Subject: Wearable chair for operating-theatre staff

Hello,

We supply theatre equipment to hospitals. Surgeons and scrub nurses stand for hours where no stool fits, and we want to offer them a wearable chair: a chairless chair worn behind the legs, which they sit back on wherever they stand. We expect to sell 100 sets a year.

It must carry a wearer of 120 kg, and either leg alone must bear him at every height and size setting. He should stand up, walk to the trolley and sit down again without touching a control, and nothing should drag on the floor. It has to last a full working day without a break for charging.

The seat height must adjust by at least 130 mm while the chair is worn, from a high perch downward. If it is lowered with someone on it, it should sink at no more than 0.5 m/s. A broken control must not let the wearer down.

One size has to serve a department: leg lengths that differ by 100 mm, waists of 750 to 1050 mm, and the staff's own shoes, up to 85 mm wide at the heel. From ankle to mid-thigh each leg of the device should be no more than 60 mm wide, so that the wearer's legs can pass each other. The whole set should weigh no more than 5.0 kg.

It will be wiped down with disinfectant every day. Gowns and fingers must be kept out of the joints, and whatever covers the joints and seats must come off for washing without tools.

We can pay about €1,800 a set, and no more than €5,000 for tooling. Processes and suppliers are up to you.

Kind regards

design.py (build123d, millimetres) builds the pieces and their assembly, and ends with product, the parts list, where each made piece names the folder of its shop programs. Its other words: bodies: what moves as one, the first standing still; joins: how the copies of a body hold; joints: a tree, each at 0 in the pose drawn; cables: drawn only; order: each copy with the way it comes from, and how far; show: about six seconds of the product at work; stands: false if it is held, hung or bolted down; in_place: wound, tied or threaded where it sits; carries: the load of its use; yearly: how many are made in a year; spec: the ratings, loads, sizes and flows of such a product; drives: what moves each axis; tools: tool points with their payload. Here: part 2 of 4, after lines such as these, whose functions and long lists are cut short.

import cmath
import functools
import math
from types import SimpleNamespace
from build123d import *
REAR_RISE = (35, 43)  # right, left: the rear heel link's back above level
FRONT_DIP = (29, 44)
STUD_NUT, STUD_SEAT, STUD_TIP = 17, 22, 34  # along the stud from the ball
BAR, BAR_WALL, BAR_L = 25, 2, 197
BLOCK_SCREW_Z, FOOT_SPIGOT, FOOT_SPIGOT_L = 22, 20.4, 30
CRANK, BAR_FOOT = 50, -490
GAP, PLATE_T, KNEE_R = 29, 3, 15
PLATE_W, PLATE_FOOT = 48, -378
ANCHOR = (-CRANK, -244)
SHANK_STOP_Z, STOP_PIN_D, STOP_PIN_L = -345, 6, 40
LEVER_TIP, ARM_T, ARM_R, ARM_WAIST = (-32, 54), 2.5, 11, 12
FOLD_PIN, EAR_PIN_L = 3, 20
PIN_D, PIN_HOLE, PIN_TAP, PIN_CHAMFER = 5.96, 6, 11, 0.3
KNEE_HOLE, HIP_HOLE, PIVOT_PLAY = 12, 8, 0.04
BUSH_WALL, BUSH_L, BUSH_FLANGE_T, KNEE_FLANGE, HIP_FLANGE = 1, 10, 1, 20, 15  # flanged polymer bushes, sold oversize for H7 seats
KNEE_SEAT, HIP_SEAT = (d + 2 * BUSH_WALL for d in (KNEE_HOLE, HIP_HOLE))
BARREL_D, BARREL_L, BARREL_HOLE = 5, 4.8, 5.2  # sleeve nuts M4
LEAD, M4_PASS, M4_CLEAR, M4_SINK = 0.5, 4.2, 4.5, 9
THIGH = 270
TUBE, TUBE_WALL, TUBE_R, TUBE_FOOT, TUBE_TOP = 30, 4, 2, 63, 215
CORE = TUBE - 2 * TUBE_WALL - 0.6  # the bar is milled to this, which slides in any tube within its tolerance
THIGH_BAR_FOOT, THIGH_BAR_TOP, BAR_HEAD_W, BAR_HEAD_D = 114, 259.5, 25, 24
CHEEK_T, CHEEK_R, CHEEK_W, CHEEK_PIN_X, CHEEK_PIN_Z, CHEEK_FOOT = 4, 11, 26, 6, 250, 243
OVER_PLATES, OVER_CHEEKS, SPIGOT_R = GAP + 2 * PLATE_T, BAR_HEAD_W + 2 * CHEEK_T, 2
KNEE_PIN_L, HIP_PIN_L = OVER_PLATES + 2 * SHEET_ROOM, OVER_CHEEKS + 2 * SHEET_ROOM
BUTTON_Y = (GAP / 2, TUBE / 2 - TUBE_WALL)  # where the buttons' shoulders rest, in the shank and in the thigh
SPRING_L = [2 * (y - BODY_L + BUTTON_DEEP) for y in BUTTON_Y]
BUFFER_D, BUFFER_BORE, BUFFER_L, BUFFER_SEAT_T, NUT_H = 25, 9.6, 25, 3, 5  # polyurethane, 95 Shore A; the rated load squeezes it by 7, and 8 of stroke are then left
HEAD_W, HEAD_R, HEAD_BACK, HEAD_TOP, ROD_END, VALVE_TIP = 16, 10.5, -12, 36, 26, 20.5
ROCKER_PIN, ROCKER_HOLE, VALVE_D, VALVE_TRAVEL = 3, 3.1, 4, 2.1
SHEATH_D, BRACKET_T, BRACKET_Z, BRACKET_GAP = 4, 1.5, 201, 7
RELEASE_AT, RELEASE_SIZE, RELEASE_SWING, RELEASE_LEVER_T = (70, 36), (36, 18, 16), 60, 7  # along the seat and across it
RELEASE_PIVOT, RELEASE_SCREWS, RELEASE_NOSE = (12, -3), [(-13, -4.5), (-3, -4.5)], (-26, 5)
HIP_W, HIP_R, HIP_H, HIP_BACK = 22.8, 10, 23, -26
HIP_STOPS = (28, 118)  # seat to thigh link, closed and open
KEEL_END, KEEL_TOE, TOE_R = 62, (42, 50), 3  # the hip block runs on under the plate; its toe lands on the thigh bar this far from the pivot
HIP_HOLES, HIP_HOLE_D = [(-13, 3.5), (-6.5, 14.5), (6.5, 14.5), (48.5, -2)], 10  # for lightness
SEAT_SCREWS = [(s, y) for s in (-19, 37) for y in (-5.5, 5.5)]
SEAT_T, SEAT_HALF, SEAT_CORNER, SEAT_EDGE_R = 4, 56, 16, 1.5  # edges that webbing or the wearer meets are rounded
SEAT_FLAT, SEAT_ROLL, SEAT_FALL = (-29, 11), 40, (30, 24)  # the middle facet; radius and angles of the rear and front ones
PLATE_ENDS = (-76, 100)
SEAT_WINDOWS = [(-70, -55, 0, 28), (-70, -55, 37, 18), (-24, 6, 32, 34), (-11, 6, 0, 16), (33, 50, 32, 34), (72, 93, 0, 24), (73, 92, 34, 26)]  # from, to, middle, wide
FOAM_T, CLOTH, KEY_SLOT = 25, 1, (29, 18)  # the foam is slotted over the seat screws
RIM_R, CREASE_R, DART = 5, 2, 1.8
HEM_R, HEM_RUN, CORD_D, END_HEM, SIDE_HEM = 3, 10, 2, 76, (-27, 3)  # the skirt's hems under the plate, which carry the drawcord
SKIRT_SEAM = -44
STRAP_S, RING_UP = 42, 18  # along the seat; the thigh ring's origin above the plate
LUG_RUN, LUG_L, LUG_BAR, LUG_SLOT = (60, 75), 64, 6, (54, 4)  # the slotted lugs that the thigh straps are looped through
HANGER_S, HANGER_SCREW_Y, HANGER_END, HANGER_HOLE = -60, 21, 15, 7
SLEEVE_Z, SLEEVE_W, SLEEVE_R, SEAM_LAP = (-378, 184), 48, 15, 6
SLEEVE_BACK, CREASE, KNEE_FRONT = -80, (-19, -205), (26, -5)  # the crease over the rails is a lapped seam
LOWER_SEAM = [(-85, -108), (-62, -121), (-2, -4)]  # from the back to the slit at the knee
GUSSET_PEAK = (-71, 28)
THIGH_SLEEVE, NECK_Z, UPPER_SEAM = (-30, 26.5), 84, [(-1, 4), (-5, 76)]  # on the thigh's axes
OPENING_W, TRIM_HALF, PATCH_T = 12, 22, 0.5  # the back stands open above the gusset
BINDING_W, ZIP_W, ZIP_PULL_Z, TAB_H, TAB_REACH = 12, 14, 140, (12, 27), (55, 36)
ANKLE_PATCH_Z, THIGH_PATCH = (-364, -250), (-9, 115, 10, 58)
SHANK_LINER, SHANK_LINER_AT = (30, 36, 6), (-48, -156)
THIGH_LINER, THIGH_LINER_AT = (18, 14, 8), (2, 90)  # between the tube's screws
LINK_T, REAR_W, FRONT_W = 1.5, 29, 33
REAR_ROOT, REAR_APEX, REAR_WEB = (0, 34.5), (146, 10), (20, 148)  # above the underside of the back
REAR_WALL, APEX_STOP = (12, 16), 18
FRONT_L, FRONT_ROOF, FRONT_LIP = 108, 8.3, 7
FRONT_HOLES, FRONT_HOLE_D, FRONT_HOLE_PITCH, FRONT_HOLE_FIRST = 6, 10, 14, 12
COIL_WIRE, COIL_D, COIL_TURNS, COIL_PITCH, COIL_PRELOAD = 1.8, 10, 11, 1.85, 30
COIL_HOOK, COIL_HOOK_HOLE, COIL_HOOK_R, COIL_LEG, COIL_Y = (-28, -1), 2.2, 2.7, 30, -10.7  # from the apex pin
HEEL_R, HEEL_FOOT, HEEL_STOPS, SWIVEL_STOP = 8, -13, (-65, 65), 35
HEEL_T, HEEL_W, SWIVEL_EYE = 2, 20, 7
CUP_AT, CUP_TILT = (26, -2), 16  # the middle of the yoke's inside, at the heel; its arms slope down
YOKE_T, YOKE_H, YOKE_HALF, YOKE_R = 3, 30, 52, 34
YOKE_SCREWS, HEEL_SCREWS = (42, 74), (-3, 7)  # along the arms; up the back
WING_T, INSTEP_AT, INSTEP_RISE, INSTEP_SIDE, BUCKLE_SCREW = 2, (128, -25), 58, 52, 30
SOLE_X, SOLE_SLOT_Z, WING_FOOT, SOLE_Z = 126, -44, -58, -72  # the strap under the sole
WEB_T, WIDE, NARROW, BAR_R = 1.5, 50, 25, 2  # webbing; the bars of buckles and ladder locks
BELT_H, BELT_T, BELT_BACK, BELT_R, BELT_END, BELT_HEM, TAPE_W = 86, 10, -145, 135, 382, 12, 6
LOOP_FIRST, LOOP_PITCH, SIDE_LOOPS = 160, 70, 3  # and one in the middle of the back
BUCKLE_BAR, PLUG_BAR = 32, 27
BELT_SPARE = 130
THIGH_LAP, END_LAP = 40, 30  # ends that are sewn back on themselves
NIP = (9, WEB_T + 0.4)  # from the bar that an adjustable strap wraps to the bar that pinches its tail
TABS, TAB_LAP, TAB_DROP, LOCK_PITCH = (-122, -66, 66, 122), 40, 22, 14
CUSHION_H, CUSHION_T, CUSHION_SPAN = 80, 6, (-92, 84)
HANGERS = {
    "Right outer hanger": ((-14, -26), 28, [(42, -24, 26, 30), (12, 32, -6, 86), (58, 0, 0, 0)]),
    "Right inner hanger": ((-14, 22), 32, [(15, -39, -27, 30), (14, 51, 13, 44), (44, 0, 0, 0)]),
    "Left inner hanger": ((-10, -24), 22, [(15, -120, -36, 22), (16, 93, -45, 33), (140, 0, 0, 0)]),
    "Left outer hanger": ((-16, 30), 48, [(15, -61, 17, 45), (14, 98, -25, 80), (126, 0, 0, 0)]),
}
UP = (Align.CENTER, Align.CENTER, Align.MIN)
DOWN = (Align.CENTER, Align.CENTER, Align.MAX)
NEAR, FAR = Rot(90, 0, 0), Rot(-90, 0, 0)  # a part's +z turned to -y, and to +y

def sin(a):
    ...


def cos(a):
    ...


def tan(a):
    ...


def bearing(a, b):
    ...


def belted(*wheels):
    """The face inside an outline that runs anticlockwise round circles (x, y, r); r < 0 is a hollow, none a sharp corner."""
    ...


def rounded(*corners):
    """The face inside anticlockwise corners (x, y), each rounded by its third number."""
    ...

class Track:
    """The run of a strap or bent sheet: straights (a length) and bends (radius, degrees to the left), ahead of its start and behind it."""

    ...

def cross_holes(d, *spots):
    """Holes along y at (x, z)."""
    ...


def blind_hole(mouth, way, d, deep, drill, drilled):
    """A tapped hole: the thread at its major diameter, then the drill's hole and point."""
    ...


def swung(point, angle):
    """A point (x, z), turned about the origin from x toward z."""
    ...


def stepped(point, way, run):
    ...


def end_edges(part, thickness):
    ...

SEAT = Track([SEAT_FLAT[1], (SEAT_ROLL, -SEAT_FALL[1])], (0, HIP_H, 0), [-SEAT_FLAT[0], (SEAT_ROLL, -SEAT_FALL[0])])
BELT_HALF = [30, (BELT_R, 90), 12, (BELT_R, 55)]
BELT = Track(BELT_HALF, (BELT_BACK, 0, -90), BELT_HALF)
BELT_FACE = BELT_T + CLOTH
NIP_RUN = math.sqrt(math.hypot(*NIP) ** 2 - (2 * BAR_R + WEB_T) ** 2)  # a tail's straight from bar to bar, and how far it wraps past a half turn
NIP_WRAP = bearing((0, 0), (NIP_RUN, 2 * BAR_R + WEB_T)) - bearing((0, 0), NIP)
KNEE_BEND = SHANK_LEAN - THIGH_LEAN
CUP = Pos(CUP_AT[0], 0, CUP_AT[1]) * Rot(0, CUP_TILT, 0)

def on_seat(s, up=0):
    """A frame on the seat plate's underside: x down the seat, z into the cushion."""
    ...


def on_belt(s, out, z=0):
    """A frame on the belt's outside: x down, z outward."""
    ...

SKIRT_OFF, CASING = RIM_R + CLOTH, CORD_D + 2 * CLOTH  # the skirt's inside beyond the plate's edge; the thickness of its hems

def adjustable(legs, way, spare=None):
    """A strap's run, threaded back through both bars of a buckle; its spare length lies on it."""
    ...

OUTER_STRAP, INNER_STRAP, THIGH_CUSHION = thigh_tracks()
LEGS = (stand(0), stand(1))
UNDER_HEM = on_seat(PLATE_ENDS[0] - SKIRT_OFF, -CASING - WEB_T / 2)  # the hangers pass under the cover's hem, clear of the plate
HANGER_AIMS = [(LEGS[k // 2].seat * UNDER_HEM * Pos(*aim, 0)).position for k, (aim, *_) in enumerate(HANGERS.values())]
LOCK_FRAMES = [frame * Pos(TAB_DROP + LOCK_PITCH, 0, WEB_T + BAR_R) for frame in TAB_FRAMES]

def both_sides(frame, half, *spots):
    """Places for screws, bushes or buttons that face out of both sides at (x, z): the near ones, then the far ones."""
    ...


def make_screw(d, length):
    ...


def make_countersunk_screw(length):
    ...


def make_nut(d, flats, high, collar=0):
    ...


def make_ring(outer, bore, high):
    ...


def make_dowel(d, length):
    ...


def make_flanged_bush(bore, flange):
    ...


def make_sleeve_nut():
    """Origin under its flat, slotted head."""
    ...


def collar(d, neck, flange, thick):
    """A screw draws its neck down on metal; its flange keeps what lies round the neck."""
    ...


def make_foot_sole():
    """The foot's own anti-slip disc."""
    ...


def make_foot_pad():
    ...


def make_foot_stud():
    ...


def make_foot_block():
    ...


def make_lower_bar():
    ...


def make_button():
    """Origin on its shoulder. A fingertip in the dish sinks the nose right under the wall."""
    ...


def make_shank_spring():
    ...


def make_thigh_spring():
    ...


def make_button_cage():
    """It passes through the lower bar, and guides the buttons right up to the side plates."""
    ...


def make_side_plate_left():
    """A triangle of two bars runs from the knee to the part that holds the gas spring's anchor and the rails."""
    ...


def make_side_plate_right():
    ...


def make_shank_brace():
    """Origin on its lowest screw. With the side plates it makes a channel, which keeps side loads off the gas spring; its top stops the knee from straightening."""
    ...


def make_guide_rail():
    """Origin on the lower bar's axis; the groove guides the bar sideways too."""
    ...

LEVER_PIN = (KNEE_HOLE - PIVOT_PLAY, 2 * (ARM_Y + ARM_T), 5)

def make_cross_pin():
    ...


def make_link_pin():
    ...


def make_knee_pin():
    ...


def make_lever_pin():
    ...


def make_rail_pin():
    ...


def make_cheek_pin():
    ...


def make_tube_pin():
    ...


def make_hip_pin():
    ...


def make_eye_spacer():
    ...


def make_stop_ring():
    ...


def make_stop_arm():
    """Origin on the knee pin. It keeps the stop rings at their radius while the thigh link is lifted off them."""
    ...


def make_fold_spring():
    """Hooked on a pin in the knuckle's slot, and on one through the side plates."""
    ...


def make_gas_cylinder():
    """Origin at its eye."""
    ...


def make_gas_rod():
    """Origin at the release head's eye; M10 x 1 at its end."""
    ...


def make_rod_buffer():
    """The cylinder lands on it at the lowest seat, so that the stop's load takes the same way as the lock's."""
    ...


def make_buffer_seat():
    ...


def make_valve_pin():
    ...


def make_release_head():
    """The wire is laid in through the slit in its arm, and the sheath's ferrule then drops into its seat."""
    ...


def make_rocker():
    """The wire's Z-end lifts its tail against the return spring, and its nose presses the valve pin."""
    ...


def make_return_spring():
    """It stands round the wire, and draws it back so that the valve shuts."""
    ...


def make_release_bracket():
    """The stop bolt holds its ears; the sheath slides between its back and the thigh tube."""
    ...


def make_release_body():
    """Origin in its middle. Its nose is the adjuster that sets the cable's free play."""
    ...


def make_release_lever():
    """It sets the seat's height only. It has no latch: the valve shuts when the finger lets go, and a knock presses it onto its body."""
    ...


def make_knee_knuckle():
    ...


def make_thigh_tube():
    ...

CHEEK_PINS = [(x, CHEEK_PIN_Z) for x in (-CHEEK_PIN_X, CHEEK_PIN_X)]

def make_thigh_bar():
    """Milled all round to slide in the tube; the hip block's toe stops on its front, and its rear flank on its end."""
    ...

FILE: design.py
def make_hip_cheek():
    with BuildPart() as cheek:
        with BuildSketch(Plane.XZ):
            add(belted((0, THIGH, CHEEK_R), (4 - CHEEK_W / 2, CHEEK_FOOT + 3, 4), (CHEEK_W / 2 - 4, CHEEK_FOOT + 3, 4)))
            with Locations((0, THIGH)):
                Circle(HIP_HOLE / 2, mode=Mode.SUBTRACT)
            with Locations(*CHEEK_PINS):
                Circle(PIN_HOLE / 2, mode=Mode.SUBTRACT)
        extrude(amount=CHEEK_T / 2, both=True)
    return cheek.part


# ---- Seat

SEAT_SCREW_SPOTS = [on_seat(s, SEAT_T) * Pos(0, y, 0) for s, y in SEAT_SCREWS]
SEAT_SCREW_HOLES = [((spot * Pos(0, 0, -SEAT_T)).position, -Plane(spot).z_dir, 4, 7.2, 3.3, 8.4) for spot in SEAT_SCREW_SPOTS]


def flank(r, normal, z=None, x=None):
    """The point at z, or at x, on the tangent to a circle about the origin whose normal points that way."""
    return ((r - z * sin(normal)) / cos(normal), z) if x is None else (x, (r - x * cos(normal)) / sin(normal))


def make_hip_block():
    """Its keel carries the plate through the front bend, and ends in a flat toe: weight on the seat's front goes straight into the thigh bar."""
    corner = (THIGH - THIGH_BAR_TOP, BAR_HEAD_D / 2)
    rear = math.degrees(math.acos(HIP_R / math.hypot(*corner))) - bearing((0, 0), corner) - HIP_STOPS[1]
    reliefs = [(*swung((run, corner[1] + rise), -HIP_STOPS[0]), -4.5) for run, rise in ((corner[0] + 2.5, -1.5), (KEEL_TOE[0] - 9, 2))]
    toe = [(*swung((run, CORE / 2 + TOE_R), -HIP_STOPS[0]), TOE_R) for run in KEEL_TOE]
    with BuildPart() as block:
        with BuildSketch(Plane.XZ):
            bend = (SEAT_FLAT[1], HIP_H - SEAT_ROLL, SEAT_ROLL)
            add(belted((0, 0, HIP_R), *reliefs, *toe, SEAT.at(KEEL_END)[:2], bend, (HIP_BACK, HIP_H), (HIP_BACK + 3, HIP_H - 11, 3), flank(HIP_R, rear, x=-17)))
            Circle(HIP_SEAT / 2, mode=Mode.SUBTRACT)
            with Locations(*HIP_HOLES):
                Circle(HIP_HOLE_D / 2, mode=Mode.SUBTRACT)
        extrude(amount=HIP_W / 2, both=True)
        add([blind_hole(*hole) for hole in SEAT_SCREW_HOLES], mode=Mode.SUBTRACT)
    return block.part


HANGER_SCREWS = [on_seat(HANGER_S) * Pos(0, y, 0) * Rot(180, 0, 0) for y in (-HANGER_SCREW_Y, HANGER_SCREW_Y)]
RELEASE_HOLES = [on_seat(RELEASE_AT[0]) * Pos(x, side * (RELEASE_AT[1] + y), 0) * Rot(180, 0, 0) for side in (-1, 1) for x, y in RELEASE_SCREWS]
LUG_SLOT_Y = LUG_RUN[1] - LUG_BAR - LUG_SLOT[1] / 2
REAR_BEND, FRONT_BEND = SEAT.knots[0], SEAT.knots[-1]  # where the rear and the front facet begin


def saddle(ends, half, corner, low, high, y=0):
    """A rounded rectangle that lies along the seat, between two heights above the plate's underside; its corners fall on flat facets."""
    with BuildPart(mode=Mode.PRIVATE) as shape:
        extrude(Plane.XZ.offset(-y) * SEAT.band(low, high, ends), half, both=True)
        fillet(end_edges(shape.part, high - low), corner)
    return shape.part


def front_facet():
    """Origin between the strap lugs, which stand beside the cushion and reach back past the bend."""
    (inner, outer), half, root = LUG_RUN, LUG_L / 2, FRONT_BEND - STRAP_S
    relief = [(root + SEAT_T, y, (inner - SEAT_HALF) / 2 - 0.1) for y in (inner, SEAT_HALF)]
    side = [(PLATE_ENDS[1] - STRAP_S, SEAT_HALF, SEAT_CORNER), (half, SEAT_HALF, 6), (half, outer, 5), (-half, outer, 5), (-half, inner, 0), *relief, (root, SEAT_HALF, 0)]
    return rounded(*side, *((x, -y, r) for x, y, r in side[::-1]))


def seat_blank():
    """The seat plate as it is cut and bent."""
    with BuildPart() as plate:
        add(saddle(PLATE_ENDS, SEAT_HALF, SEAT_CORNER, 0, SEAT_T))
        with BuildSketch(on_seat(STRAP_S)):
            add(front_facet())
            with Locations((0, -LUG_SLOT_Y), (0, LUG_SLOT_Y)):
                SlotOverall(*LUG_SLOT, mode=Mode.SUBTRACT)
        extrude(amount=SEAT_T)
        add([saddle(ends, wide / 2, 6, -1, SEAT_T + 1, side) for *ends, y, wide in SEAT_WINDOWS for side in {-y, y}], mode=Mode.SUBTRACT)
    return plate.part


def make_seat_plate():
    """The same for both legs: the release lever goes under either corner. Lugs, slots and front edge are rounded on both faces, the rear edge where the hangers pull."""
    front = Plane(on_seat(STRAP_S))

    def worn(edge):
        a, b = (front.to_local_coords(edge @ end) for end in (0, 1))
        middle = front.to_local_coords(edge @ 0.5)
        level = abs(a.Z - b.Z) < 1e-4 and min(abs(a.Z), abs(a.Z - SEAT_T)) < 1e-4
        return level and (abs(middle.Y) > LUG_RUN[0] + 1 or abs(middle.Y) > SEAT_HALF - SEAT_CORNER / 2 and middle.X > LUG_L / 2 or middle.X > PLATE_ENDS[1] - STRAP_S - 1)

    with BuildPart() as plate:
        add(seat_blank())
        fillet(plate.edges().filter_by(worn), SEAT_EDGE_R)
        with BuildSketch(on_seat(PLATE_ENDS[0]) * NEAR):
            add(belted((-1, -1), (SEAT_EDGE_R, -1), (SEAT_EDGE_R, 0), (SEAT_EDGE_R, SEAT_EDGE_R), (-1, SEAT_EDGE_R)))
            with Locations((SEAT_EDGE_R, SEAT_EDGE_R)):
                Circle(SEAT_EDGE_R, mode=Mode.SUBTRACT)
        extrude(amount=SEAT_HALF, both=True, mode=Mode.SUBTRACT)
        with Locations(*SEAT_SCREW_SPOTS):
            CounterSinkHole(M4_CLEAR / 2, M4_SINK / 2, SEAT_T + 1, 90)
        with Locations(*HANGER_SCREWS, *RELEASE_HOLES):
            Hole(4 / 2, SEAT_T + 1)
    return plate.part


STRAP_CLAMP = (HANGER_HOLE - 0.1, CASING + WEB_T, 20, 2.5)  # its neck stands in the hanger's hot-cut hole


def make_strap_clamp():
    return collar(*STRAP_CLAMP)


def make_seat_foam():
    with BuildPart() as foam:
        add(saddle(PLATE_ENDS, SEAT_HALF, SEAT_CORNER, SEAT_T, SEAT_T + FOAM_T))
        with BuildSketch(*(on_seat(s) for s, y in SEAT_SCREWS if y > 0)):
            SlotOverall(*KEY_SLOT, rotation=90)
        extrude(amount=SEAT_T + FOAM_T + 1, mode=Mode.SUBTRACT)
    return foam.part


SEAT_TOP = SEAT_T + FOAM_T


def cover_corner(end, way):
    """Three chords round a corner of the top panel, on the right, from the panel's end to its side."""
    return [(on_seat(end, SEAT_TOP) * Pos(way * SEAT_CORNER * (1 - cos(a)), SEAT_CORNER * (1 - sin(a)) - SEAT_HALF, 0)).position for a in (0, 30, 60, 90)]


def cover_rim():
    """The top panel's run over the foam, with two soft creases at each bend, and the corners of its rim, anticlockwise."""
    creases = []
    for first, last, fall in ((REAR_BEND, SEAT_FLAT[0], SEAT_FALL[0]), (SEAT_FLAT[1], FRONT_BEND, SEAT_FALL[1])):
        creases += [SEAT.at(first + (last - first) * share, (SEAT_ROLL + SEAT_TOP) / cos(fall / 4) - SEAT_ROLL)[:2] for share in (0.25, 0.75)]
    run = Track.through([SEAT.at(PLATE_ENDS[0], SEAT_TOP)[:2], *((*crease, CREASE_R) for crease in creases), SEAT.at(PLATE_ENDS[1], SEAT_TOP)[:2]])
    side = [*cover_corner(PLATE_ENDS[0], 1), *(Vector(x, -SEAT_HALF, z) for x, z in creases), *cover_corner(PLATE_ENDS[1], -1)[::-1]]
    return run, [*side, *(Vector(p.X, -p.Y, p.Z) for p in side[::-1])]


def facing(run, point):
    """The top panel's normal at a point of its rim."""
    slope = next(run.at(s)[2] for s in run.knots[1:] if point.X < run.at(s)[0] + 1e-6)
    return Vector(-sin(slope), 0, cos(slope))


def rim_flap(run, before, a, b, after):
    """The cover's rim from one corner to the next, turned down; each end is mitred, and stops short by half a dart."""
    way, middle = (b - a).normalized(), (a + b) / 2
    with BuildPart(mode=Mode.PRIVATE) as flap:
        extrude(Plane(middle, way.cross(facing(run, middle)), -way) * Track([(RIM_R, -90), SEAM_LAP]).band(0, CLOTH), (b - a).length, both=True)
        for corner, inward in ((a, way + (a - before).normalized()), (b, -way - (after - b).normalized())):
            split(bisect_by=Plane(corner + inward.normalized() * DART / 2, z_dir=inward))
    return flap.part


def make_seat_cover():
    """One flat panel. Its rim turns down all round, and the last of it is the seam allowance inside the skirt."""
    run, rim = cover_rim()
    with BuildPart() as cover:
        extrude(Plane.XZ * run.band(0, CLOTH), SEAT_HALF, both=True)
        for end, way in zip(PLATE_ENDS, (1, -1)):
            facet = Plane(on_seat(end, SEAT_TOP))
            chords = [tuple(facet.to_local_coords(p))[:2] for p in cover_corner(end, way)]
            with BuildSketch(facet):
                Polygon(*[*chords, (way * SEAT_CORNER, -SEAT_HALF - 1), (-way, -SEAT_HALF - 1), (-way, SEAT_CORNER - SEAT_HALF)][::-way], align=None)
                mirror(about=Plane.XZ)
            extrude(amount=2 * CLOTH, both=True, mode=Mode.SUBTRACT)
        add([rim_flap(run, *(rim[k - n] for n in (3, 2, 1, 0))) for k in range(len(rim))])
        for before, corner, after in zip(rim[-1:] + rim, rim, rim[1:] + rim[:1]):
            with Locations(Plane(corner, z_dir=facing(run, (before + corner) / 2) + facing(run, (corner + after) / 2))):
                Cylinder(0.6 * DART, 4 * CLOTH, mode=Mode.SUBTRACT)  # each dart ends in a punched hole
    return cover.part


# The skirt's four hems: a frame on the plate's lower edge, with x outward, and the hem's length
HEMS = [
    (on_seat(PLATE_ENDS[1]), END_HEM), (on_seat(sum(SIDE_HEM) / 2) * Rot(0, 0, 90) * Pos(SEAT_HALF, 0, 0), SIDE_HEM[1] - SIDE_HEM[0]),
    (on_seat(PLATE_ENDS[0]) * Rot(0, 0, 180), END_HEM), (on_seat(sum(SIDE_HEM) / 2) * Rot(0, 0, -90) * Pos(SEAT_HALF, 0, 0), SIDE_HEM[1] - SIDE_HEM[0]),
]


def skirt_wall(step=0):
    """Cloth that stands round the cushion; its right side may step out, to lap over the other end."""
    outer, inner = (
        saddle((PLATE_ENDS[0] - off, PLATE_ENDS[1] + off), SEAT_HALF + off + step / 2, SEAT_CORNER + off, -CLOTH - over, SEAT_TOP - RIM_R + over, -step / 2)
        for off, over in ((SKIRT_OFF + CLOTH, 0), (SKIRT_OFF, 1))
    )
    return outer - inner


def make_seat_skirt():
    """One flat strip, sewn round the cover's rim and lapped. Its hems turn under the plate, and the drawcord in them holds the cover on."""
    behind = [on_seat(SKIRT_SEAM + lap) * Pos(-SEAT_HALF, -2 * SEAT_HALF, -SEAT_TOP) * Solid.make_box(SEAT_HALF, 2 * SEAT_HALF, 2 * SEAT_TOP) for lap in (0, SEAM_LAP)]
    hem = Track([(HEM_R, -90), HEM_RUN, (CASING / 2, 180), HEM_RUN - 2], (SKIRT_OFF, HEM_R, -90))
    with BuildPart() as skirt:
        add([skirt_wall() - behind[0], skirt_wall(CLOTH + 0.1) & behind[1]])
        with Locations(on_seat(STRAP_S, SEAT_T)):
            Box(LUG_L + 2, 2 * LUG_RUN[1], 2 * SEAT_T + 4, align=DOWN, mode=Mode.SUBTRACT)
        for frame, length in HEMS:
            with Locations(frame * Pos(SKIRT_OFF, 0, HEM_R)):
                Box(4 * CLOTH, length + 2 * CLOTH, 2 * HEM_R, align=DOWN, mode=Mode.SUBTRACT)
            extrude(frame * NEAR * hem.band(0, CLOTH), length / 2, both=True)
    return skirt.part


# ---- Sleeve


def up_thigh(*points):
    """Points on the thigh's axes, as they lie on the shank's."""
    return [swung(point, KNEE_BEND) for point in points]


def along(a, b):
    """A frame at a on an edge of the sleeve; z runs to b."""
    return Pos(a[0], 0, a[1]) * Rot(0, 90 - bearing(a, b), 0)


def girth(deep, inset=0):
    """Round the sleeve from the middle of its back, both ways to the zip."""
    r = SLEEVE_R - inset
    half = [SLEEVE_W / 2 - SLEEVE_R, (r, 90), deep - 2 * SLEEVE_R, (r, 90), SLEEVE_W / 2 - SLEEVE_R - 0.3]
    return Track(half, (inset, 0, -90), half)


def wrap(edge, inset, outline, side=1, gap=0):
    """Cloth that is rolled round a straight back edge (side 1) or front edge (-1) and runs on flat, cut to an outline as seen from the side."""
    run, frame = girth(300, inset), along(*edge) * Rot(0, 0, 90 - 90 * side)
    with BuildPart(mode=Mode.PRIVATE) as cloth:
        for span in ((gap / 2, 200), (-200, -gap / 2)) if gap else ((-200, 200),):
            extrude(frame * run.band(0, CLOTH, span), 500, both=True)
        extrude(Plane.XZ * outline, SLEEVE_W, both=True, mode=Mode.INTERSECT)
    return cloth.part


def panel(back, front, inset, outline, opening=0):
    """Cloth round both edges, parted at the zip; the two wraps meet in the flat of the sides."""
    middle = [((a[0] + b[0]) / 2, (a[1] + b[1]) / 2) for a, b in zip(back, front)]
    way = bearing(*middle)
    low, high = stepped(middle[0], way, -60), stepped(middle[1], way, 140)
    behind = rounded(low, high, stepped(high, way + 90, 200), stepped(low, way + 90, 200))
    with BuildPart(mode=Mode.PRIVATE) as cloth:
        add([wrap(back, inset, outline & behind, gap=opening), wrap(front, inset, outline - behind, -1, 0.6)])
    return cloth.part


ANKLE_BACK, ANKLE_FRONT = ([(x, SLEEVE_Z[0]), (x, CREASE[1])] for x in (SLEEVE_BACK, CREASE[0]))
THIGH_BACK, THIGH_FRONT = (up_thigh((x, NECK_Z), (x, THIGH)) for x in THIGH_SLEEVE)
GUSSET_LOW, GUSSET_HIGH = [(SLEEVE_BACK, LOWER_SEAM[0][1] - 2 * SEAM_LAP), GUSSET_PEAK], [GUSSET_PEAK, THIGH_BACK[0]]
NECK = up_thigh((THIGH_SLEEVE[0] - 3, NECK_Z + 2), UPPER_SEAM[1])  # the thigh sleeve's lower edge, behind


def between(low, high):
    return rounded((-150, low), (100, low), (100, high), (-150, high))


def make_ankle_sleeve():
    with BuildPart() as sleeve:
        add(panel(ANKLE_BACK, ANKLE_FRONT, CLOTH, between(SLEEVE_Z[0], CREASE[1] + 2 + SEAM_LAP)))
    return sleeve.part


def make_shank_sleeve():
    """It laps over the ankle sleeve and the gusset, and ends at the slit that lets the knee bend."""
    back, dip, knee = LOWER_SEAM
    outline = rounded((back[0], CREASE[1] + 2), (40, CREASE[1] + 2), (40, knee[1]), (*knee, 2), (*dip, 4), back)
    with BuildPart() as sleeve:
        add(panel([(SLEEVE_BACK, z) for _, z in (CREASE, KNEE_FRONT)], [CREASE, KNEE_FRONT], 0, outline))
    return sleeve.part


def make_gusset():
    """It folds as the knee bends. Two darts turn its back toward the thigh, and its seam allowance lies under both sleeves."""
    (back, dip, knee), (_, neck) = LOWER_SEAM, NECK
    low, high = bearing(*GUSSET_LOW), bearing(*GUSSET_HIGH)
    top, dart = stepped(THIGH_BACK[0], high, SEAM_LAP + 1), stepped(GUSSET_PEAK, low - 90, SLEEVE_R + 2)
    outline = rounded((back[0], back[1] - SEAM_LAP - 1), (dip[0] + 3, dip[1] - SEAM_LAP - 3, 6), (knee[0] + SEAM_LAP + 3, 0, 6), (neck[0] + SEAM_LAP, neck[1] + SEAM_LAP, 3), stepped(top, high - 90, SLEEVE_R + 3), stepped(top, high + 90, 40))
    below, above = (rounded(*(stepped(stepped(dart, way, run), way + 90, side) for run, side in ((0, -150), (200, -150), (200, 150), (0, 150)))) for way in (low + 180, high))
    with BuildPart() as gusset:
        add([wrap(GUSSET_LOW, CLOTH, outline & below), wrap(GUSSET_HIGH, CLOTH, outline & above, gap=OPENING_W)])
    return gusset.part


def make_thigh_sleeve_left():
    knee = UPPER_SEAM[0]
    lower = [*NECK, *up_thigh(knee, (THIGH_SLEEVE[1] + 3, knee[1]))]
    with BuildPart() as sleeve:
        add(panel(THIGH_BACK, THIGH_FRONT, 0, rounded(*lower, (10, SLEEVE_Z[1]), (-100, SLEEVE_Z[1])), OPENING_W))
        split(bisect_by=Plane.XZ, keep=Keep.BOTTOM)
    return sleeve.part


def make_thigh_sleeve_right():
    with BuildPart() as sleeve:
        mirror(make_thigh_sleeve_left(), about=Plane.XZ)
    return sleeve.part


def make_ankle_binding():
    with BuildPart() as binding:
        extrude(girth(CREASE[0] - SLEEVE_BACK, CLOTH).band(0, -WEB_T), BINDING_W)
    return binding.part


def make_ankle_patch():
    """Stitched on the back, above the hem."""
    with BuildPart() as patch:
        extrude(girth(CREASE[0] - SLEEVE_BACK, CLOTH).band(0, -PATCH_T, (-TRIM_HALF, TRIM_HALF)), ANKLE_PATCH_Z[1] - ANKLE_PATCH_Z[0], dir=(0, 0, 1))
    return patch.part


def make_thigh_patch():
    """Stitched over the hook-and-loop tape inside."""
    with BuildPart() as patch:
        with BuildSketch():
            RectangleRounded(*THIGH_PATCH[2:], 1)
        extrude(amount=PATCH_T)
    return patch.part


THIGH_GIRTH = girth(THIGH_SLEEVE[1] - THIGH_SLEEVE[0])
HEM_Z = SLEEVE_Z[1] + 1 - BINDING_W  # the top binding's lower edge


def trim(span, low, high):
    """Tape on the thigh sleeve, over a span of its girth and between two heights on the shank's axes."""
    with BuildPart(mode=Mode.PRIVATE) as tape:
        extrude(along(*THIGH_BACK) * THIGH_GIRTH.band(0, -WEB_T, span), THIGH, both=True)
        extrude(Plane.XZ * between(low, high), SLEEVE_W, both=True, mode=Mode.INTERSECT)
    return tape.part


def make_top_binding():
    with BuildPart() as binding:
        add(trim(None, HEM_Z, HEM_Z + BINDING_W))
    return binding.part


def make_sleeve_tab_right():
    """Hook-and-loop tab that draws the opening shut under the hem; it fastens on the outer side."""
    with BuildPart() as tab:
        add([trim((-TRIM_HALF, reach), HEM_Z - high, HEM_Z) for high, reach in zip(TAB_H, TAB_REACH)])
    return tab.part


def make_sleeve_tab_left():
    with BuildPart() as tab:
        mirror(make_sleeve_tab_right(), about=Plane.XZ)
    return tab.part


BACK_BINDING_Z = (2, (HEM_Z - TAB_H[1] - THIGH_BACK[0][1]) / cos(KNEE_BEND) - 2)


def make_back_binding():
    """It edges one side of the opening, from the placket to the tab."""
    with BuildPart() as binding:
        extrude(THIGH_GIRTH.band(0, -WEB_T, (OPENING_W / 2, TRIM_HALF)), (BACK_BINDING_Z[1] - BACK_BINDING_Z[0]) / 2, both=True)
    return binding.part


def make_placket():
    """It covers the darts, binds the round end of the opening up to the thigh sleeve, and folds with the gusset."""
    run = girth(300, CLOTH)
    with BuildPart() as placket:
        extrude(Pos(0, 0, 1) * run.band(0, -WEB_T, (-TRIM_HALF, TRIM_HALF)), 2 * math.dist(*GUSSET_HIGH), dir=(0, 0, 1))
        split(bisect_by=Plane(along(*GUSSET_HIGH).inverse() * along(*NECK) * Rot(0, -90, 0)), keep=Keep.BOTTOM)
        with BuildSketch(Plane.YZ):
            with Locations((0, 50 + BINDING_W)):
                SlotOverall(100, OPENING_W, rotation=90)
        extrude(amount=5, both=True, mode=Mode.SUBTRACT)
        for side in (-1, 1):
            with BuildSketch(run.place(side * (TRIM_HALF - 4)) * Pos(0, 0, 1) * NEAR):
                add(rounded((-side * 4, 0), (side * 5, 0), (side * 5, 9)) - Pos(-side * 4, 9) * Circle(9, mode=Mode.PRIVATE))
            extrude(amount=4, both=True, mode=Mode.SUBTRACT)
    return placket.part


LOWER_ZIP = Track.through([(CREASE[0] - CLOTH, SLEEVE_Z[0] + BINDING_W), (*stepped(CREASE, bearing(CREASE, KNEE_FRONT), -4.5), 20), KNEE_FRONT])
UPPER_ZIP = Track.through(up_thigh((THIGH_SLEEVE[1], UPPER_SEAM[0][1]), (THIGH_SLEEVE[1], (HEM_Z - 1) / cos(KNEE_BEND) - THIGH_SLEEVE[1] * tan(KNEE_BEND))))


def make_zip(run, slider, droop):
    """Tapes, coil, slider and pull."""
    with BuildPart() as zipper:
        extrude(Plane.XZ * run.band(0, -1), ZIP_W / 2, both=True)
        extrude(Plane.XZ * run.band(-0.5, -3), 3.3, both=True)
        extrude(Plane.XZ * run.band(-0.5, -5, (slider - 7, slider + 7)), 5.5, both=True)
        with BuildSketch(Plane.XZ):
            with Locations(run.place(slider + 3, -4.5) * Rot(0, 0, -90 - droop) * Pos(8, 0)):
                SlotOverall(18, 1.6)
        extrude(amount=3, both=True)
    return zipper.part


def make_liner(wide, high, thick):
    """Foam pad between a link and its sleeve."""
    with BuildPart() as liner:
        with BuildSketch():
            RectangleRounded(wide, high, 5)
        extrude(amount=thick)
    return liner.part


def make_shank_liner():
    return make_liner(*SHANK_LINER)


def make_thigh_liner():
    return make_liner(*THIGH_LINER)


# ---- Heel links and binding


def channel(width, top, way, deep=45):
    """A bent channel's section across y; its back's outside at z = top, its walls running that way."""
    half = [width / 2 - 2 * LINK_T, (2 * LINK_T, 90 * way), deep]
    return Plane.YZ * Track(half, (0, top, 0), half).band(0, way * LINK_T)


def make_rear_link():
    (ax, az), (first, last) = REAR_APEX, REAR_WEB
    hump = flank(FRONT_ROOF - 0.4, 90 - APEX_STOP, x=-4)  # it stops in the bends of the front link's lip
    with BuildPart() as link:
        extrude(channel(REAR_W, 0, 1), 160, both=True)
        with BuildSketch(Plane.XZ):
            bottom = [(*REAR_ROOT, 7), (8, 16, 11), (first, 3 * LINK_T), (first, -1), (last, -1), (last, 2 * LINK_T + 0.4), (ax, az, 6.5)]
            top = [(ax + hump[0], az + hump[1]), (128, REAR_WALL[1] + 20, -20), (112, REAR_WALL[1] - 40, 40), (84, REAR_WALL[0] + 40, -40), (26, REAR_WALL[0] + 17, -17)]
            add(belted(*bottom, *top))
            with Locations(REAR_ROOT, REAR_APEX):
                Circle(PIN_HOLE / 2, mode=Mode.SUBTRACT)
            with Locations((ax + COIL_HOOK[0], az + COIL_HOOK[1])):
                Circle(COIL_HOOK_HOLE / 2, mode=Mode.SUBTRACT)
        extrude(amount=30, both=True, mode=Mode.INTERSECT)
    return link.part

def make_front_link():
    top = FRONT_ROOF + LINK_T
    with BuildPart() as link:
        extrude(channel(FRONT_W, top, -1), 160, both=True)
        with BuildSketch(Plane.XZ):
            add(rounded((-FRONT_LIP, top + 1), (-FRONT_LIP, -9, 6), (16, -10, 3), (20, -6, 3), (76, -6, 3), (80, -10, 3), (FRONT_L + FRONT_LIP, -8, 6), (FRONT_L + FRONT_LIP, top + 1)))
            with Locations((0, 0), (FRONT_L, 0)):
                Circle(PIN_HOLE / 2, mode=Mode.SUBTRACT)
        extrude(amount=30, both=True, mode=Mode.INTERSECT)
        with Locations(*((FRONT_HOLE_FIRST + k * FRONT_HOLE_PITCH, 0, top) for k in range(FRONT_HOLES))):
            Hole(FRONT_HOLE_D / 2, 3)
    return link.part


COIL_REACH = math.sqrt(math.hypot(*COIL_HOOK) ** 2 - (COIL_D / 2) ** 2)  # the hooked leg: its length, and its heading
COIL_WAY = bearing(COIL_HOOK, (0, 0)) + bearing((0, 0), (COIL_REACH, COIL_D / 2))
COIL_RISE = math.degrees(math.asin((FRONT_ROOF - COIL_WIRE / 2) / math.hypot(COIL_LEG, COIL_D / 2))) - bearing((0, 0), (COIL_LEG, COIL_D / 2))


def coil(k):
    """A link spring as it sits: how far it is wound, and the frames in which the hooked and the free leg touch the coil."""
    wound = 360 * COIL_TURNS + COIL_WAY + REAR_RISE[k] + FRONT_DIP[k] - COIL_RISE
    return wound, Rot(0, -COIL_WAY, 0) * Pos(0, COIL_Y, COIL_D / 2), Rot(0, wound - COIL_WAY, 0) * Pos(0, COIL_Y + COIL_PITCH * wound / 360, COIL_D / 2)


def link_spring(k):
    """Origin on the apex pin, in the rear link. One leg is hooked in that link's wall, the other bears under the front link's back."""
    wound, first, last = coil(k)
    hook = Track([COIL_REACH - COIL_HOOK_R + 1, (COIL_HOOK_R, 90), REAR_W / 2 + COIL_Y - COIL_HOOK_R], (1, 0, 180))
    with BuildPart() as spring:
        with Locations(Pos(0, COIL_Y - COIL_WIRE / 2, 0) * FAR):
            add(make_ring(COIL_D + COIL_WIRE + 0.02, COIL_D - COIL_WIRE - 0.02, COIL_PITCH * wound / 360 + COIL_WIRE + 0.02))
        with BuildLine(first):
            spots = [hook.at(s)[:2] for s in hook.knots]
            Line(*spots[:2])
            RadiusArc(*spots[1:3], -COIL_HOOK_R)
            Line(*spots[2:])
        with BuildSketch(first * Pos(1, 0, 0) * Rot(0, 90, 0)):
            Circle(COIL_WIRE / 2 - 0.01)
        sweep()
        with Locations(last * Rot(0, 90, 0)):
            Cylinder(COIL_WIRE / 2 - 0.01, COIL_LEG, align=UP)
    return spring.part


def make_right_link_spring():
    return link_spring(0)


def make_left_link_spring():
    return link_spring(1)


HEEL_LIP, HEEL_NOSE = (-HEEL_R - 0.3, -12, HEEL_FOOT - 2.5), 10
SWIVEL_HOLE = ((0, 0, HEEL_FOOT), (0, 0, 1), 4, 7.2, 3.3, 8.4)


def make_heel_knuckle():
    """Its flanks stop on the front link's back, its lip on the heel bracket's tail."""
    rear, front = (90 - a - k for a, k in zip(HEEL_STOPS, (1.6, -2.7)))
    inner, outer, low = HEEL_LIP
    with BuildPart() as knuckle:
        with BuildSketch(Plane.XZ):
            add(belted((0, 0, HEEL_R), flank(HEEL_R, rear, x=outer), (outer, low), (inner, low), (inner, HEEL_FOOT), (HEEL_NOSE, HEEL_FOOT), flank(HEEL_R, front, x=HEEL_NOSE)))
            Circle(PIN_HOLE / 2, mode=Mode.SUBTRACT)
        extrude(amount=REAR_W / 2, both=True)
        add(blind_hole(*SWIVEL_HOLE), mode=Mode.SUBTRACT)
    return knuckle.part


SWIVEL_BUSH = (SWIVEL_EYE - 0.1, HEEL_T + 0.2, 11, 1.8)


def make_swivel_bush():
    return collar(*SWIVEL_BUSH)


HEEL_SCREW_SPOTS = [CUP * Pos(-YOKE_T - HEEL_T, 0, z) * Rot(0, -90, 0) for z in HEEL_SCREWS]
YOKE_SCREW_SPOTS = [stepped(CUP_AT, -CUP_TILT, run) for run in YOKE_SCREWS]


def make_heel_bracket():
    """It runs forward from under the knuckle and up the outside of the yoke, so that the heel meets nothing but the yoke."""
    top, end = HEEL_FOOT - 0.1, (CUP * Pos(-YOKE_T - HEEL_T, 0, YOKE_H / 2 - 1)).position
    run = Track.through([(-20, top), (end.X - (end.Z - top) * tan(CUP_TILT), top, HEEL_T), (end.X, end.Z)])
    side = flank(HEEL_R, 180 - SWIVEL_STOP - 2.5, z=HEEL_W / 2)
    with BuildPart() as bracket:
        extrude(Plane.XZ * run.band(0, -HEEL_T), HEEL_W / 2, both=True)
        with BuildSketch():
            add(belted((0, 0, HEEL_R), (side[0], -side[1]), (40, -HEEL_W / 2), (40, HEEL_W / 2), side))
            Circle(SWIVEL_EYE / 2, mode=Mode.SUBTRACT)
        extrude(amount=50, both=True, mode=Mode.INTERSECT)
        fillet(end_edges(bracket.part, HEEL_T).sort_by(Axis.Z)[-2:], 6)
        with Locations(*HEEL_SCREW_SPOTS):
            Hole(BARREL_HOLE / 2, 3)
    return bracket.part


def make_yoke():
    """Origin in the middle of its inside, at the heel."""
    half = [YOKE_HALF - YOKE_R, (YOKE_R, 90), YOKE_SCREWS[1] + YOKE_H / 2 - 2 - YOKE_R]
    with BuildPart() as yoke:
        extrude(Track(half, (0, 0, -90), half).band(0, -YOKE_T), YOKE_H / 2, both=True)
        fillet(yoke.edges().filter_by(Axis.Y).group_by(Axis.X)[-1], YOKE_H / 2 - 1)
        add(cross_holes(BARREL_HOLE, *((x, 0) for x in YOKE_SCREWS)), mode=Mode.SUBTRACT)
        with Locations(*(Plane((0, 0, z), z_dir=(1, 0, 0)) for z in HEEL_SCREWS)):
            Hole(BARREL_HOLE / 2, 4)
    return yoke.part


def make_shoe_wing():
    """A deep bar under its slot bears the pull of the sole strap."""
    ear = stepped(INSTEP_AT, INSTEP_RISE, BUCKLE_SCREW)
    with BuildPart() as wing:
        with BuildSketch(Plane.XZ):
            add(belted((*YOKE_SCREW_SPOTS[0], 7.5), (SOLE_X - 16, WING_FOOT + 7, 7), (SOLE_X + 16, WING_FOOT + 7, 7), (*ear, 16), (100, 22, -28)))
            with Locations(*YOKE_SCREW_SPOTS, INSTEP_AT):
                Circle(BARREL_HOLE / 2, mode=Mode.SUBTRACT)
            with Locations(ear):
                Circle(M4_PASS / 2, mode=Mode.SUBTRACT)
            with Locations((SOLE_X, SOLE_SLOT_Z)):
                SlotOverall(NARROW + 4, 3, mode=Mode.SUBTRACT)
        extrude(amount=WING_T / 2, both=True)
    return wing.part


def make_sole_strap():
    """Up the outside of each wing, in through its slot and down again, sewn to itself under the sole."""
    turn, bend = WING_T / 2 + 0.8, 10
    rise = SOLE_SLOT_Z - 0.75 - turn - SOLE_Z - bend - WEB_T
    half = [YOKE_HALF + 0.8 - bend, (bend, 90), rise, (turn, 180), rise, (bend + WEB_T - NIP[1], -90), END_LAP]
    with BuildPart() as strap:
        extrude(Plane.YZ * Track(half, (0, SOLE_Z + WEB_T, 0), half).band(0, -WEB_T), NARROW / 2, both=True)
    return strap.part


LADDER_T, LADDER_W, RATCHET_FLOOR = 3, 20, 4


def make_ladder_strap():
    """Origin on its screw's axis, midway across the shoe; x runs up the instep, and the buckle is on the -y side."""
    r = YOKE_HALF + RATCHET_FLOOR / 2 - 6
    run = Track([INSTEP_SIDE + 10, (r, -90), 12, (r, -90), INSTEP_SIDE - 16], (-10, YOKE_HALF, 0))
    with BuildPart() as strap:
        extrude(run.band(0, LADDER_T), LADDER_W / 2, both=True)
        fillet(end_edges(strap.part, LADDER_T), 8)
        with BuildSketch(Plane.XY):
            with Locations(*(run.place(run.knots[-1] - 42 - 5 * k, LADDER_T - 0.3) for k in range(16))):
                Polygon((0, 0), (4, 0), (0, 1.5), align=None)
        extrude(amount=LADDER_W / 2 - 2, both=True)
        with Locations(Plane((0, YOKE_HALF, 0), z_dir=(0, 1, 0))):
            Hole(BARREL_HOLE / 2, 5)
    return strap.part


def make_ratchet_base():
    """Origin at its screw, on the wing; x up the instep, z outward."""
    with BuildPart() as base:
        with BuildSketch(Plane.XZ):
            add(rounded((-22, 0), (26, 0), (26, 12, 3), (-4, 15, 6), (-22, 9, 2)))
        extrude(amount=LADDER_W / 2 + 3, both=True)
        with Locations((0, 0, RATCHET_FLOOR)):
            Box(60, LADDER_W + 1, 20, align=UP, mode=Mode.SUBTRACT)
        with BuildSketch(Plane.XZ):
            add(rounded((12, 8), (24, 8), (28, 15, 1), (25, 16, 1), (12, 12, 1)))  # the pawl's thumb tab
        extrude(amount=LADDER_W / 2 + 1, both=True)
        Hole(2, RATCHET_FLOOR)
    return base.part


def make_ratchet_lever():
    with BuildPart() as lever:
        with BuildSketch(Plane.XZ):
            add(rounded((-19, 10), (-4, RATCHET_FLOOR + LADDER_T), (7, RATCHET_FLOOR + LADDER_T), (7, 17, 5), (-8, 18, 20), (-19, 13, 1)))
        extrude(amount=LADDER_W / 2 + 0.5, both=True)
    return lever.part


# ---- Harness


def make_belt_core():
    with BuildPart() as core:
        extrude(BELT.band(0, -BELT_T, (-BELT_END, BELT_END)), BELT_H / 2, both=True)
        fillet(end_edges(core.part, BELT_T), 5)
    return core.part


def make_belt_face():
    with BuildPart() as face:
        extrude(BELT.band(-BELT_T, -BELT_FACE, (BELT_HEM - BELT_END, BELT_END - BELT_HEM)), BELT_H / 2 - 1, both=True)
        fillet(end_edges(face.part, CLOTH), 4)
    return face.part


def make_belt_tape():
    with BuildPart() as tape:
        extrude(BELT.band(-BELT_FACE, -BELT_FACE - WEB_T, (BELT_HEM + 2 - BELT_END, BELT_END - BELT_HEM - 2)), TAPE_W / 2, both=True)
    return tape.part


def belt_band():
    half = [BELT_HALF[0], (BELT_R + BELT_FACE, 90), BELT_HALF[2], (BELT_R + BELT_FACE, BELT_HALF[3][1]), 40, (30, 90 - BELT_HALF[3][1])]
    run = Track(half, (BELT_BACK - BELT_FACE, 0, -90))
    x, y, _ = run.at(run.knots[-1])
    ahead, behind = (adjustable([*half, -y - bar], -1, BELT_SPARE) for bar in (BUCKLE_BAR, PLUG_BAR))
    return Track(ahead, run.start, behind), Location((x, 0, 0), 90)


BELT_BAND, BELT_BUCKLE = belt_band()
ON_STRAP = Pos(0, -WEB_T, 0) * Rot(90, 0, 0)  # from a place on a strap's run to its outer face


def make_belt_band():
    with BuildPart() as band:
        extrude(BELT_BAND.band(0, -WEB_T), WIDE / 2, both=True)
    return band.part


def make_belt_loop():
    with BuildPart() as loop:
        Box(BELT_H - 2, NARROW, WEB_T, align=UP)
    return loop.part


def make_hanger_tab():
    """Origin on the belt's lower edge; x down, z outward."""
    run = Track([TAB_LAP + TAB_DROP, (BAR_R, 180 + NIP_WRAP), NIP_RUN, (BAR_R + WEB_T, -NIP_WRAP), END_LAP], (-TAB_LAP, WEB_T, 0))
    with BuildPart() as tab:
        extrude(Plane.XZ * run.band(0, -WEB_T), NARROW / 2, both=True)
    return tab.part


def make_ladder_lock():
    """Origin on the bar that the hanger wraps; x down. The loaded strap pinches its tail under the thumb tab."""
    tab = (NIP[0] + 3, NIP[1] + 5.4)
    with BuildPart() as lock:
        with BuildSketch(Plane.XZ):
            add(belted((-LOCK_PITCH, 0, 3), (NIP[0], 0.5, 3.5), (*tab, 1.5)))
        extrude(amount=NARROW / 2 + 4, both=True)
        Box(60, NARROW + 1.5, 20, mode=Mode.SUBTRACT)
        with BuildSketch(Plane.XZ):
            with Locations((-LOCK_PITCH, 0), (0, 0)):
                Circle(BAR_R)
            add(belted((*NIP, BAR_R), (*tab, 1.2)))
        extrude(amount=NARROW / 2 + 1, both=True)
    return lock.part


def buckle_frame(way, *bars):
    """The cheeks and the bars (x, z) at one end of a side-release buckle."""
    first, last = bars[0][0] - 5, bars[-1][0] + 4
    with BuildPart(mode=Mode.PRIVATE) as frame:
        with BuildSketch():
            with Locations((way * (first + last - 4) / 2, 0)):
                RectangleRounded(last - first + 4, WIDE + 9, 3)
            with Locations((way * last, 0)):
                Rectangle(2 * (last - first), WIDE + 1.5, mode=Mode.SUBTRACT)
        extrude(amount=7)
        with Locations(*((way * x, 0, BAR_R + z) for x, z in bars)):
            Cylinder(BAR_R, WIDE + 3, rotation=(90, 0, 0))
    return frame.part


def make_buckle_socket(*nip):
    """Origin on the strap's outer face; x along the strap, z outward. The belt's has a second bar, which pinches the band's tail."""
    with BuildPart() as socket:
        with BuildSketch(Plane.XY.offset(-WEB_T)):
            with Locations((-4, 0)):
                RectangleRounded(42, WIDE + 6, 4)
        extrude(amount=12)
        fillet(socket.edges().group_by(Axis.Z)[-1], 2.5)
        add(buckle_frame(-1, (BUCKLE_BAR, 0), *nip))
        with Locations((0, 0, 4.5)):
            Box(36, WIDE, 7, mode=Mode.SUBTRACT)
        with Locations(*((-4, way * (WIDE / 2 + 4), 0) for way in (-1, 1))):
            Cylinder(13, 30, mode=Mode.SUBTRACT)
    return socket.part


def make_buckle_plug():
    with BuildPart() as plug:
        with BuildSketch(Plane.XY.offset(1)):
            add(rounded((18, -3), (18, 3), (-12, 3, 2), (-12, -3, 2)))
            add(rounded((18, 20), (18, 24.5), (8.4, 24.5), (8.4, 27, 1), (-6, 27, 10), (-16, 19, 1.5), (-4, 18, 8)))
            mirror(about=Plane.XZ)
        extrude(amount=7)
        with BuildSketch(Plane.XY.offset(-WEB_T)):
            with Locations((19.5, 0)):
                RectangleRounded(5, WIDE + 6, 2)
        extrude(amount=11)
        add(buckle_frame(1, (PLUG_BAR, 0), (PLUG_BAR + NIP[0], NIP[1])))
    return plug.part


def make_thigh_strap(run, side):
    """Its end is looped through a lug of the seat plate, and box-stitched to itself."""
    with BuildPart() as strap:
        extrude(run.band(0, side * WEB_T), WIDE / 2, both=True)
    return strap.part


def make_outer_thigh_strap():
    return make_thigh_strap(OUTER_STRAP, -1)


def make_inner_thigh_strap():
    return make_thigh_strap(INNER_STRAP, 1)


def make_cushion_face():
    with BuildPart() as face:
        extrude(THIGH_CUSHION.band(0, CLOTH, (CUSHION_SPAN[0] + 4, CUSHION_SPAN[1] - 4)), CUSHION_H / 2 - 4, both=True)
        fillet(end_edges(face.part, CLOTH), 12)
    return face.part


def make_cushion_core():
    with BuildPart() as core:
        extrude(THIGH_CUSHION.band(CLOTH, CLOTH + CUSHION_T, CUSHION_SPAN), CUSHION_H / 2, both=True)
        fillet(end_edges(core.part, CUSHION_T), 16)
    return core.part


def crease(frame, straight, bend, skew, radius):
    """The frame that leaves a fold in webbing; frames lie in the webbing's middle, x along it. A skew fold winds like a screw."""
    start, middle = frame * Pos(straight, 0, 0), radius + WEB_T / 2
    axis = start * Rot(0, 0, -skew) * Pos(0, 0, math.copysign(middle, bend))
    return axis * Pos(0, middle * math.radians(abs(bend)) * tan(skew), 0) * Rot(0, -bend, 0) * axis.inverse() * start


def webbing(frame, folds):
    """The flats and bends of a length of narrow webbing, from a frame through folds (straight, bend, skew, radius)."""
    solids, slant = [], 0
    for straight, bend, skew, radius in folds:
        first, last = NARROW / 2 * tan(slant), NARROW / 2 * tan(skew)
        flat = rounded((-first, -NARROW / 2), (straight - last, -NARROW / 2), (straight + last, NARROW / 2), (first, NARROW / 2))
        solids.append(frame * Pos(0, 0, -WEB_T / 2) * Solid.extrude(flat, (0, 0, WEB_T)))
        if bend:
            end = Wire.make_polygon([(way * last, way * NARROW / 2, z * WEB_T / 2) for way, z in ((-1, -1), (1, -1), (1, 1), (-1, 1))])
            solids.append(Solid.make_loft([frame * Pos(straight, 0, 0) * end, *(crease(frame, straight, bend * k / 10, skew, radius) * end for k in range(1, 11))]))
            frame, slant = crease(frame, straight, bend, skew, radius), skew
    return solids


def hanger_run(k):
    """The folds from a ladder lock to the seat: one aims the strap at the plate's rear edge, one wraps it under. Also how far off its middle the screw lies."""
    start = Pos(4, 0, -BAR_R - WEB_T / 2)
    seat = LOCK_FRAMES[k].inverse() * LEGS[k // 2].seat
    under = Plane(seat * UNDER_HEM)
    aim = Plane(LOCK_FRAMES[k]).to_local_coords(HANGER_AIMS[k])
    first = (12, bearing((18, start.position.Z), (aim.X, aim.Z)), 0, 8)
    run = crease(start, *first)
    normal, point = (Plane(run).to_local_coords(p) for p in (run.position + under.z_dir, under.origin))
    skew = -math.degrees(math.atan(normal.Y / normal.X))
    onward = Vector(Plane(run).to_local_coords(run.position + under.x_dir))
    onward -= Vector(sin(skew), cos(skew), 0) * onward.dot(Vector(sin(skew), cos(skew), 0))
    bend = math.degrees(math.atan2(onward.Z, onward.X * cos(skew) - onward.Y * sin(skew)))
    second = (normal.dot(point) / normal.X - (4 + WEB_T / 2) * tan(abs(bend) / 2) / cos(skew), bend, skew, 4)
    spot = Plane(crease(run, *second)).to_local_coords((seat * HANGER_SCREWS[k % 2]).position)
    return start, [first, second, (spot.X + HANGER_END, 0, 0, 0)], spot.Y


def hanger_tail(k):
    """Round the ladder lock's middle bar, out under its thumb tab, and on through its own folds."""
    _, rise, folds = list(HANGERS.values())[k]
    return [(4, 180 + NIP_WRAP, 0, BAR_R), (NIP_RUN, -NIP_WRAP - rise, 0, BAR_R), *folds]


def make_hanger(k):
    start, folds, _ = hanger_run(k)
    with BuildPart() as hanger:
        add(webbing(start, folds) + webbing(start * Rot(0, 0, 180), hanger_tail(k)))
        with Locations(LOCK_FRAMES[k].inverse() * LEGS[k // 2].seat * HANGER_SCREWS[k % 2]):
            Hole(HANGER_HOLE / 2, CASING + 2 * WEB_T)
    return hanger.part


def make_right_outer_hanger():
    return make_hanger(0)


def make_right_inner_hanger():
    return make_hanger(1)


def make_left_inner_hanger():
    return make_hanger(2)


def make_left_outer_hanger():
    return make_hanger(3)


LOOP_FRAMES = [on_belt(s, BELT_FACE + WEB_T) for s in (0, *(way * (LOOP_FIRST + k * LOOP_PITCH) for way in (-1, 1) for k in range(SIDE_LOOPS)))]


def ratchet(f):
    return f.instep * Pos(BUCKLE_SCREW, -YOKE_HALF, 0) * NEAR


def binding_screws(f):
    """Where each screw of the binding has its head, and how much it clamps."""
    sides = [(place, YOKE_T + WING_T) for place in both_sides(f.yoke, YOKE_HALF + YOKE_T, *YOKE_SCREW_SPOTS)]
    return [*sides, *((f.yoke * spot, YOKE_T + HEEL_T) for spot in HEEL_SCREW_SPOTS), (f.instep * Pos(0, YOKE_HALF + LADDER_T, 0) * FAR, LADDER_T + WING_T)]


def strap_clamps(f):
    """Under the seat plate; z into it."""
    return [f.seat * spot * Rot(180, 0, 0) for spot in HANGER_SCREWS]


def knee_pivots(f):
    """The ends of the knee, anchor and lever pins: the near ones, then the far ones."""
    ends = both_sides(f.shank, KNEE_PIN_L / 2, (0, 0), ANCHOR), both_sides(f.thigh, LEVER_PIN[1] / 2, LEVER_TIP)
    return [*ends[0][:2], ends[1][0], *ends[0][2:], ends[1][1]]


def ring_buckle(f):
    return f.ring * THIGH_CUSHION.place(0) * ON_STRAP


if __name__ == "__main__":
    foot_sole, foot_pad, foot_stud, foot_nut, foot_block, lower_bar = make_foot_sole(), make_foot_pad(), make_foot_stud(), make_nut(10, 16, NUT_H), make_foot_block(), make_lower_bar()
    button, button_cage, shank_spring, thigh_spring = make_button(), make_button_cage(), make_shank_spring(), make_thigh_spring()
    side_plate_right, side_plate_left, shank_brace, guide_rail = make_side_plate_right(), make_side_plate_left(), make_shank_brace(), make_guide_rail()
    rail_pin, cross_pin, link_pin, knee_pin, hip_pin = make_rail_pin(), make_cross_pin(), make_link_pin(), make_knee_pin(), make_hip_pin()
    lever_pin, cheek_pin, tube_pin = make_lever_pin(), make_cheek_pin(), make_tube_pin()
    eye_spacer, stop_ring, stop_arm, stop_pin = make_eye_spacer(), make_stop_ring(), make_stop_arm(), make_dowel(STOP_PIN_D, STOP_PIN_L)
    fold_spring, ear_pin, hook_pin = make_fold_spring(), make_ring(FOLD_PIN, 1.8, EAR_PIN_L), make_ring(FOLD_PIN, 1.8, OVER_PLATES)
    knee_bush, hip_bush, eye_bush = make_flanged_bush(KNEE_HOLE, KNEE_FLANGE), make_flanged_bush(HIP_HOLE, HIP_FLANGE), make_ring(KNEE_SEAT, KNEE_HOLE + 0.02, 15)
    gas_cylinder, gas_rod, valve_pin, rod_buffer, buffer_seat = make_gas_cylinder(), make_gas_rod(), make_valve_pin(), make_rod_buffer(), make_buffer_seat()
    release_head, rocker, rocker_pin, return_spring = make_release_head(), make_rocker(), make_ring(ROCKER_PIN, 1.8, HEAD_W), make_return_spring()
    release_bracket, release_body, release_lever = make_release_bracket(), make_release_body(), make_release_lever()
    knee_knuckle, thigh_tube, thigh_bar, hip_cheek, strap_clamp = make_knee_knuckle(), make_thigh_tube(), make_thigh_bar(), make_hip_cheek(), make_strap_clamp()
    hip_block, seat_plate, seat_foam, seat_cover, seat_skirt = make_hip_block(), make_seat_plate(), make_seat_foam(), make_seat_cover(), make_seat_skirt()
    ankle_sleeve, shank_sleeve, gusset, thigh_sleeve_left, thigh_sleeve_right = make_ankle_sleeve(), make_shank_sleeve(), make_gusset(), make_thigh_sleeve_left(), make_thigh_sleeve_right()
    ankle_patch, thigh_patch, shank_liner, thigh_liner = make_ankle_patch(), make_thigh_patch(), make_shank_liner(), make_thigh_liner()
    ankle_binding, top_binding, back_binding, placket = make_ankle_binding(), make_top_binding(), make_back_binding(), make_placket()
    lower_zip, upper_zip = make_zip(LOWER_ZIP, 9, 84), make_zip(UPPER_ZIP, ZIP_PULL_Z, 25)
    rear_link, front_link, heel_knuckle, swivel_bush, heel_bracket = make_rear_link(), make_front_link(), make_heel_knuckle(), make_swivel_bush(), make_heel_bracket()
    yoke, shoe_wing, sole_strap = make_yoke(), make_shoe_wing(), make_sole_strap()
    ladder_strap, ratchet_base, ratchet_lever = make_ladder_strap(), make_ratchet_base(), make_ratchet_lever()
    belt_tape, belt_loop, hanger_tab, ladder_lock = make_belt_tape(), make_belt_loop(), make_hanger_tab(), make_ladder_lock()
    buckle_socket, buckle_plug = make_buckle_socket(), make_buckle_plug()
    outer_thigh_strap, inner_thigh_strap, cushion_face, cushion_core = make_outer_thigh_strap(), make_inner_thigh_strap(), make_cushion_face(), make_cushion_core()
    m4x6, m4x8, m4x10, m4x12, m4x20, m4x40 = (make_screw(4, length) for length in (6, 8, 10, 12, 20, 40))
    m5x8, m5x10 = make_screw(5, 8), make_screw(5, 10)
    seat_screw, sleeve_nut, m4_lock_nut = make_countersunk_screw(10), make_sleeve_nut(), make_nut(4, 7, 3.2, 1.8)
    m5_washer, large_washer = make_ring(10, 5.3, 1), make_ring(15, 5.3, 1.2)
    outside, ears = GAP / 2 + PLATE_T, TUBE / 2 + BRACKET_T

    assembly = Compound(children=[
        *[f.floor * foot_sole for f in LEGS],  # Foot sole
        *[f.floor * foot_pad for f in LEGS],  # Foot pad
        *[f.stud * foot_stud for f in LEGS],  # Foot stud
        *[f.stud * Pos(0, 0, STUD_NUT) * foot_nut for f in LEGS],  # Foot nut
        *[f.bar * foot_block for f in LEGS],  # Foot block
        *[f.bar * lower_bar for f in LEGS],  # Lower bar
        *[f.bar * Pos(-BAR / 2, 0, BLOCK_SCREW_Z) * Rot(0, -90, 0) * m4x10 for f in LEGS],  # Block screw
        *[f.buttons[0] * NEAR * button_cage for f in LEGS],  # Button cage
        *[f.buttons[0] * NEAR * Pos(0, 0, -SPRING_L[0] / 2) * shank_spring for f in LEGS],  # Shank spring
        *[f.buttons[1] * NEAR * Pos(0, 0, -SPRING_L[1] / 2) * thigh_spring for f in LEGS],  # Thigh spring
        *[place * button for f in LEGS for spot, y in zip(f.buttons, BUTTON_Y) for place in both_sides(spot, y, (0, 0))],  # Button
        *[f.shank * Pos(-CRANK - STOP_PIN_L / 2, 0, SHANK_STOP_Z) * Rot(0, 90, 0) * stop_pin for f in LEGS],  # Stop pin
        *[f.shank * Pos(0, -(GAP + PLATE_T) / 2, 0) * side_plate_right for f in LEGS],  # Side plate right
        *[f.shank * Pos(0, (GAP + PLATE_T) / 2, 0) * side_plate_left for f in LEGS],  # Side plate left
        *[f.shank * Pos(-CRANK, 0, PLATE_FOOT) * Rot(0, 0, turn) * guide_rail for f in LEGS for turn in (0, 180)],  # Guide rail
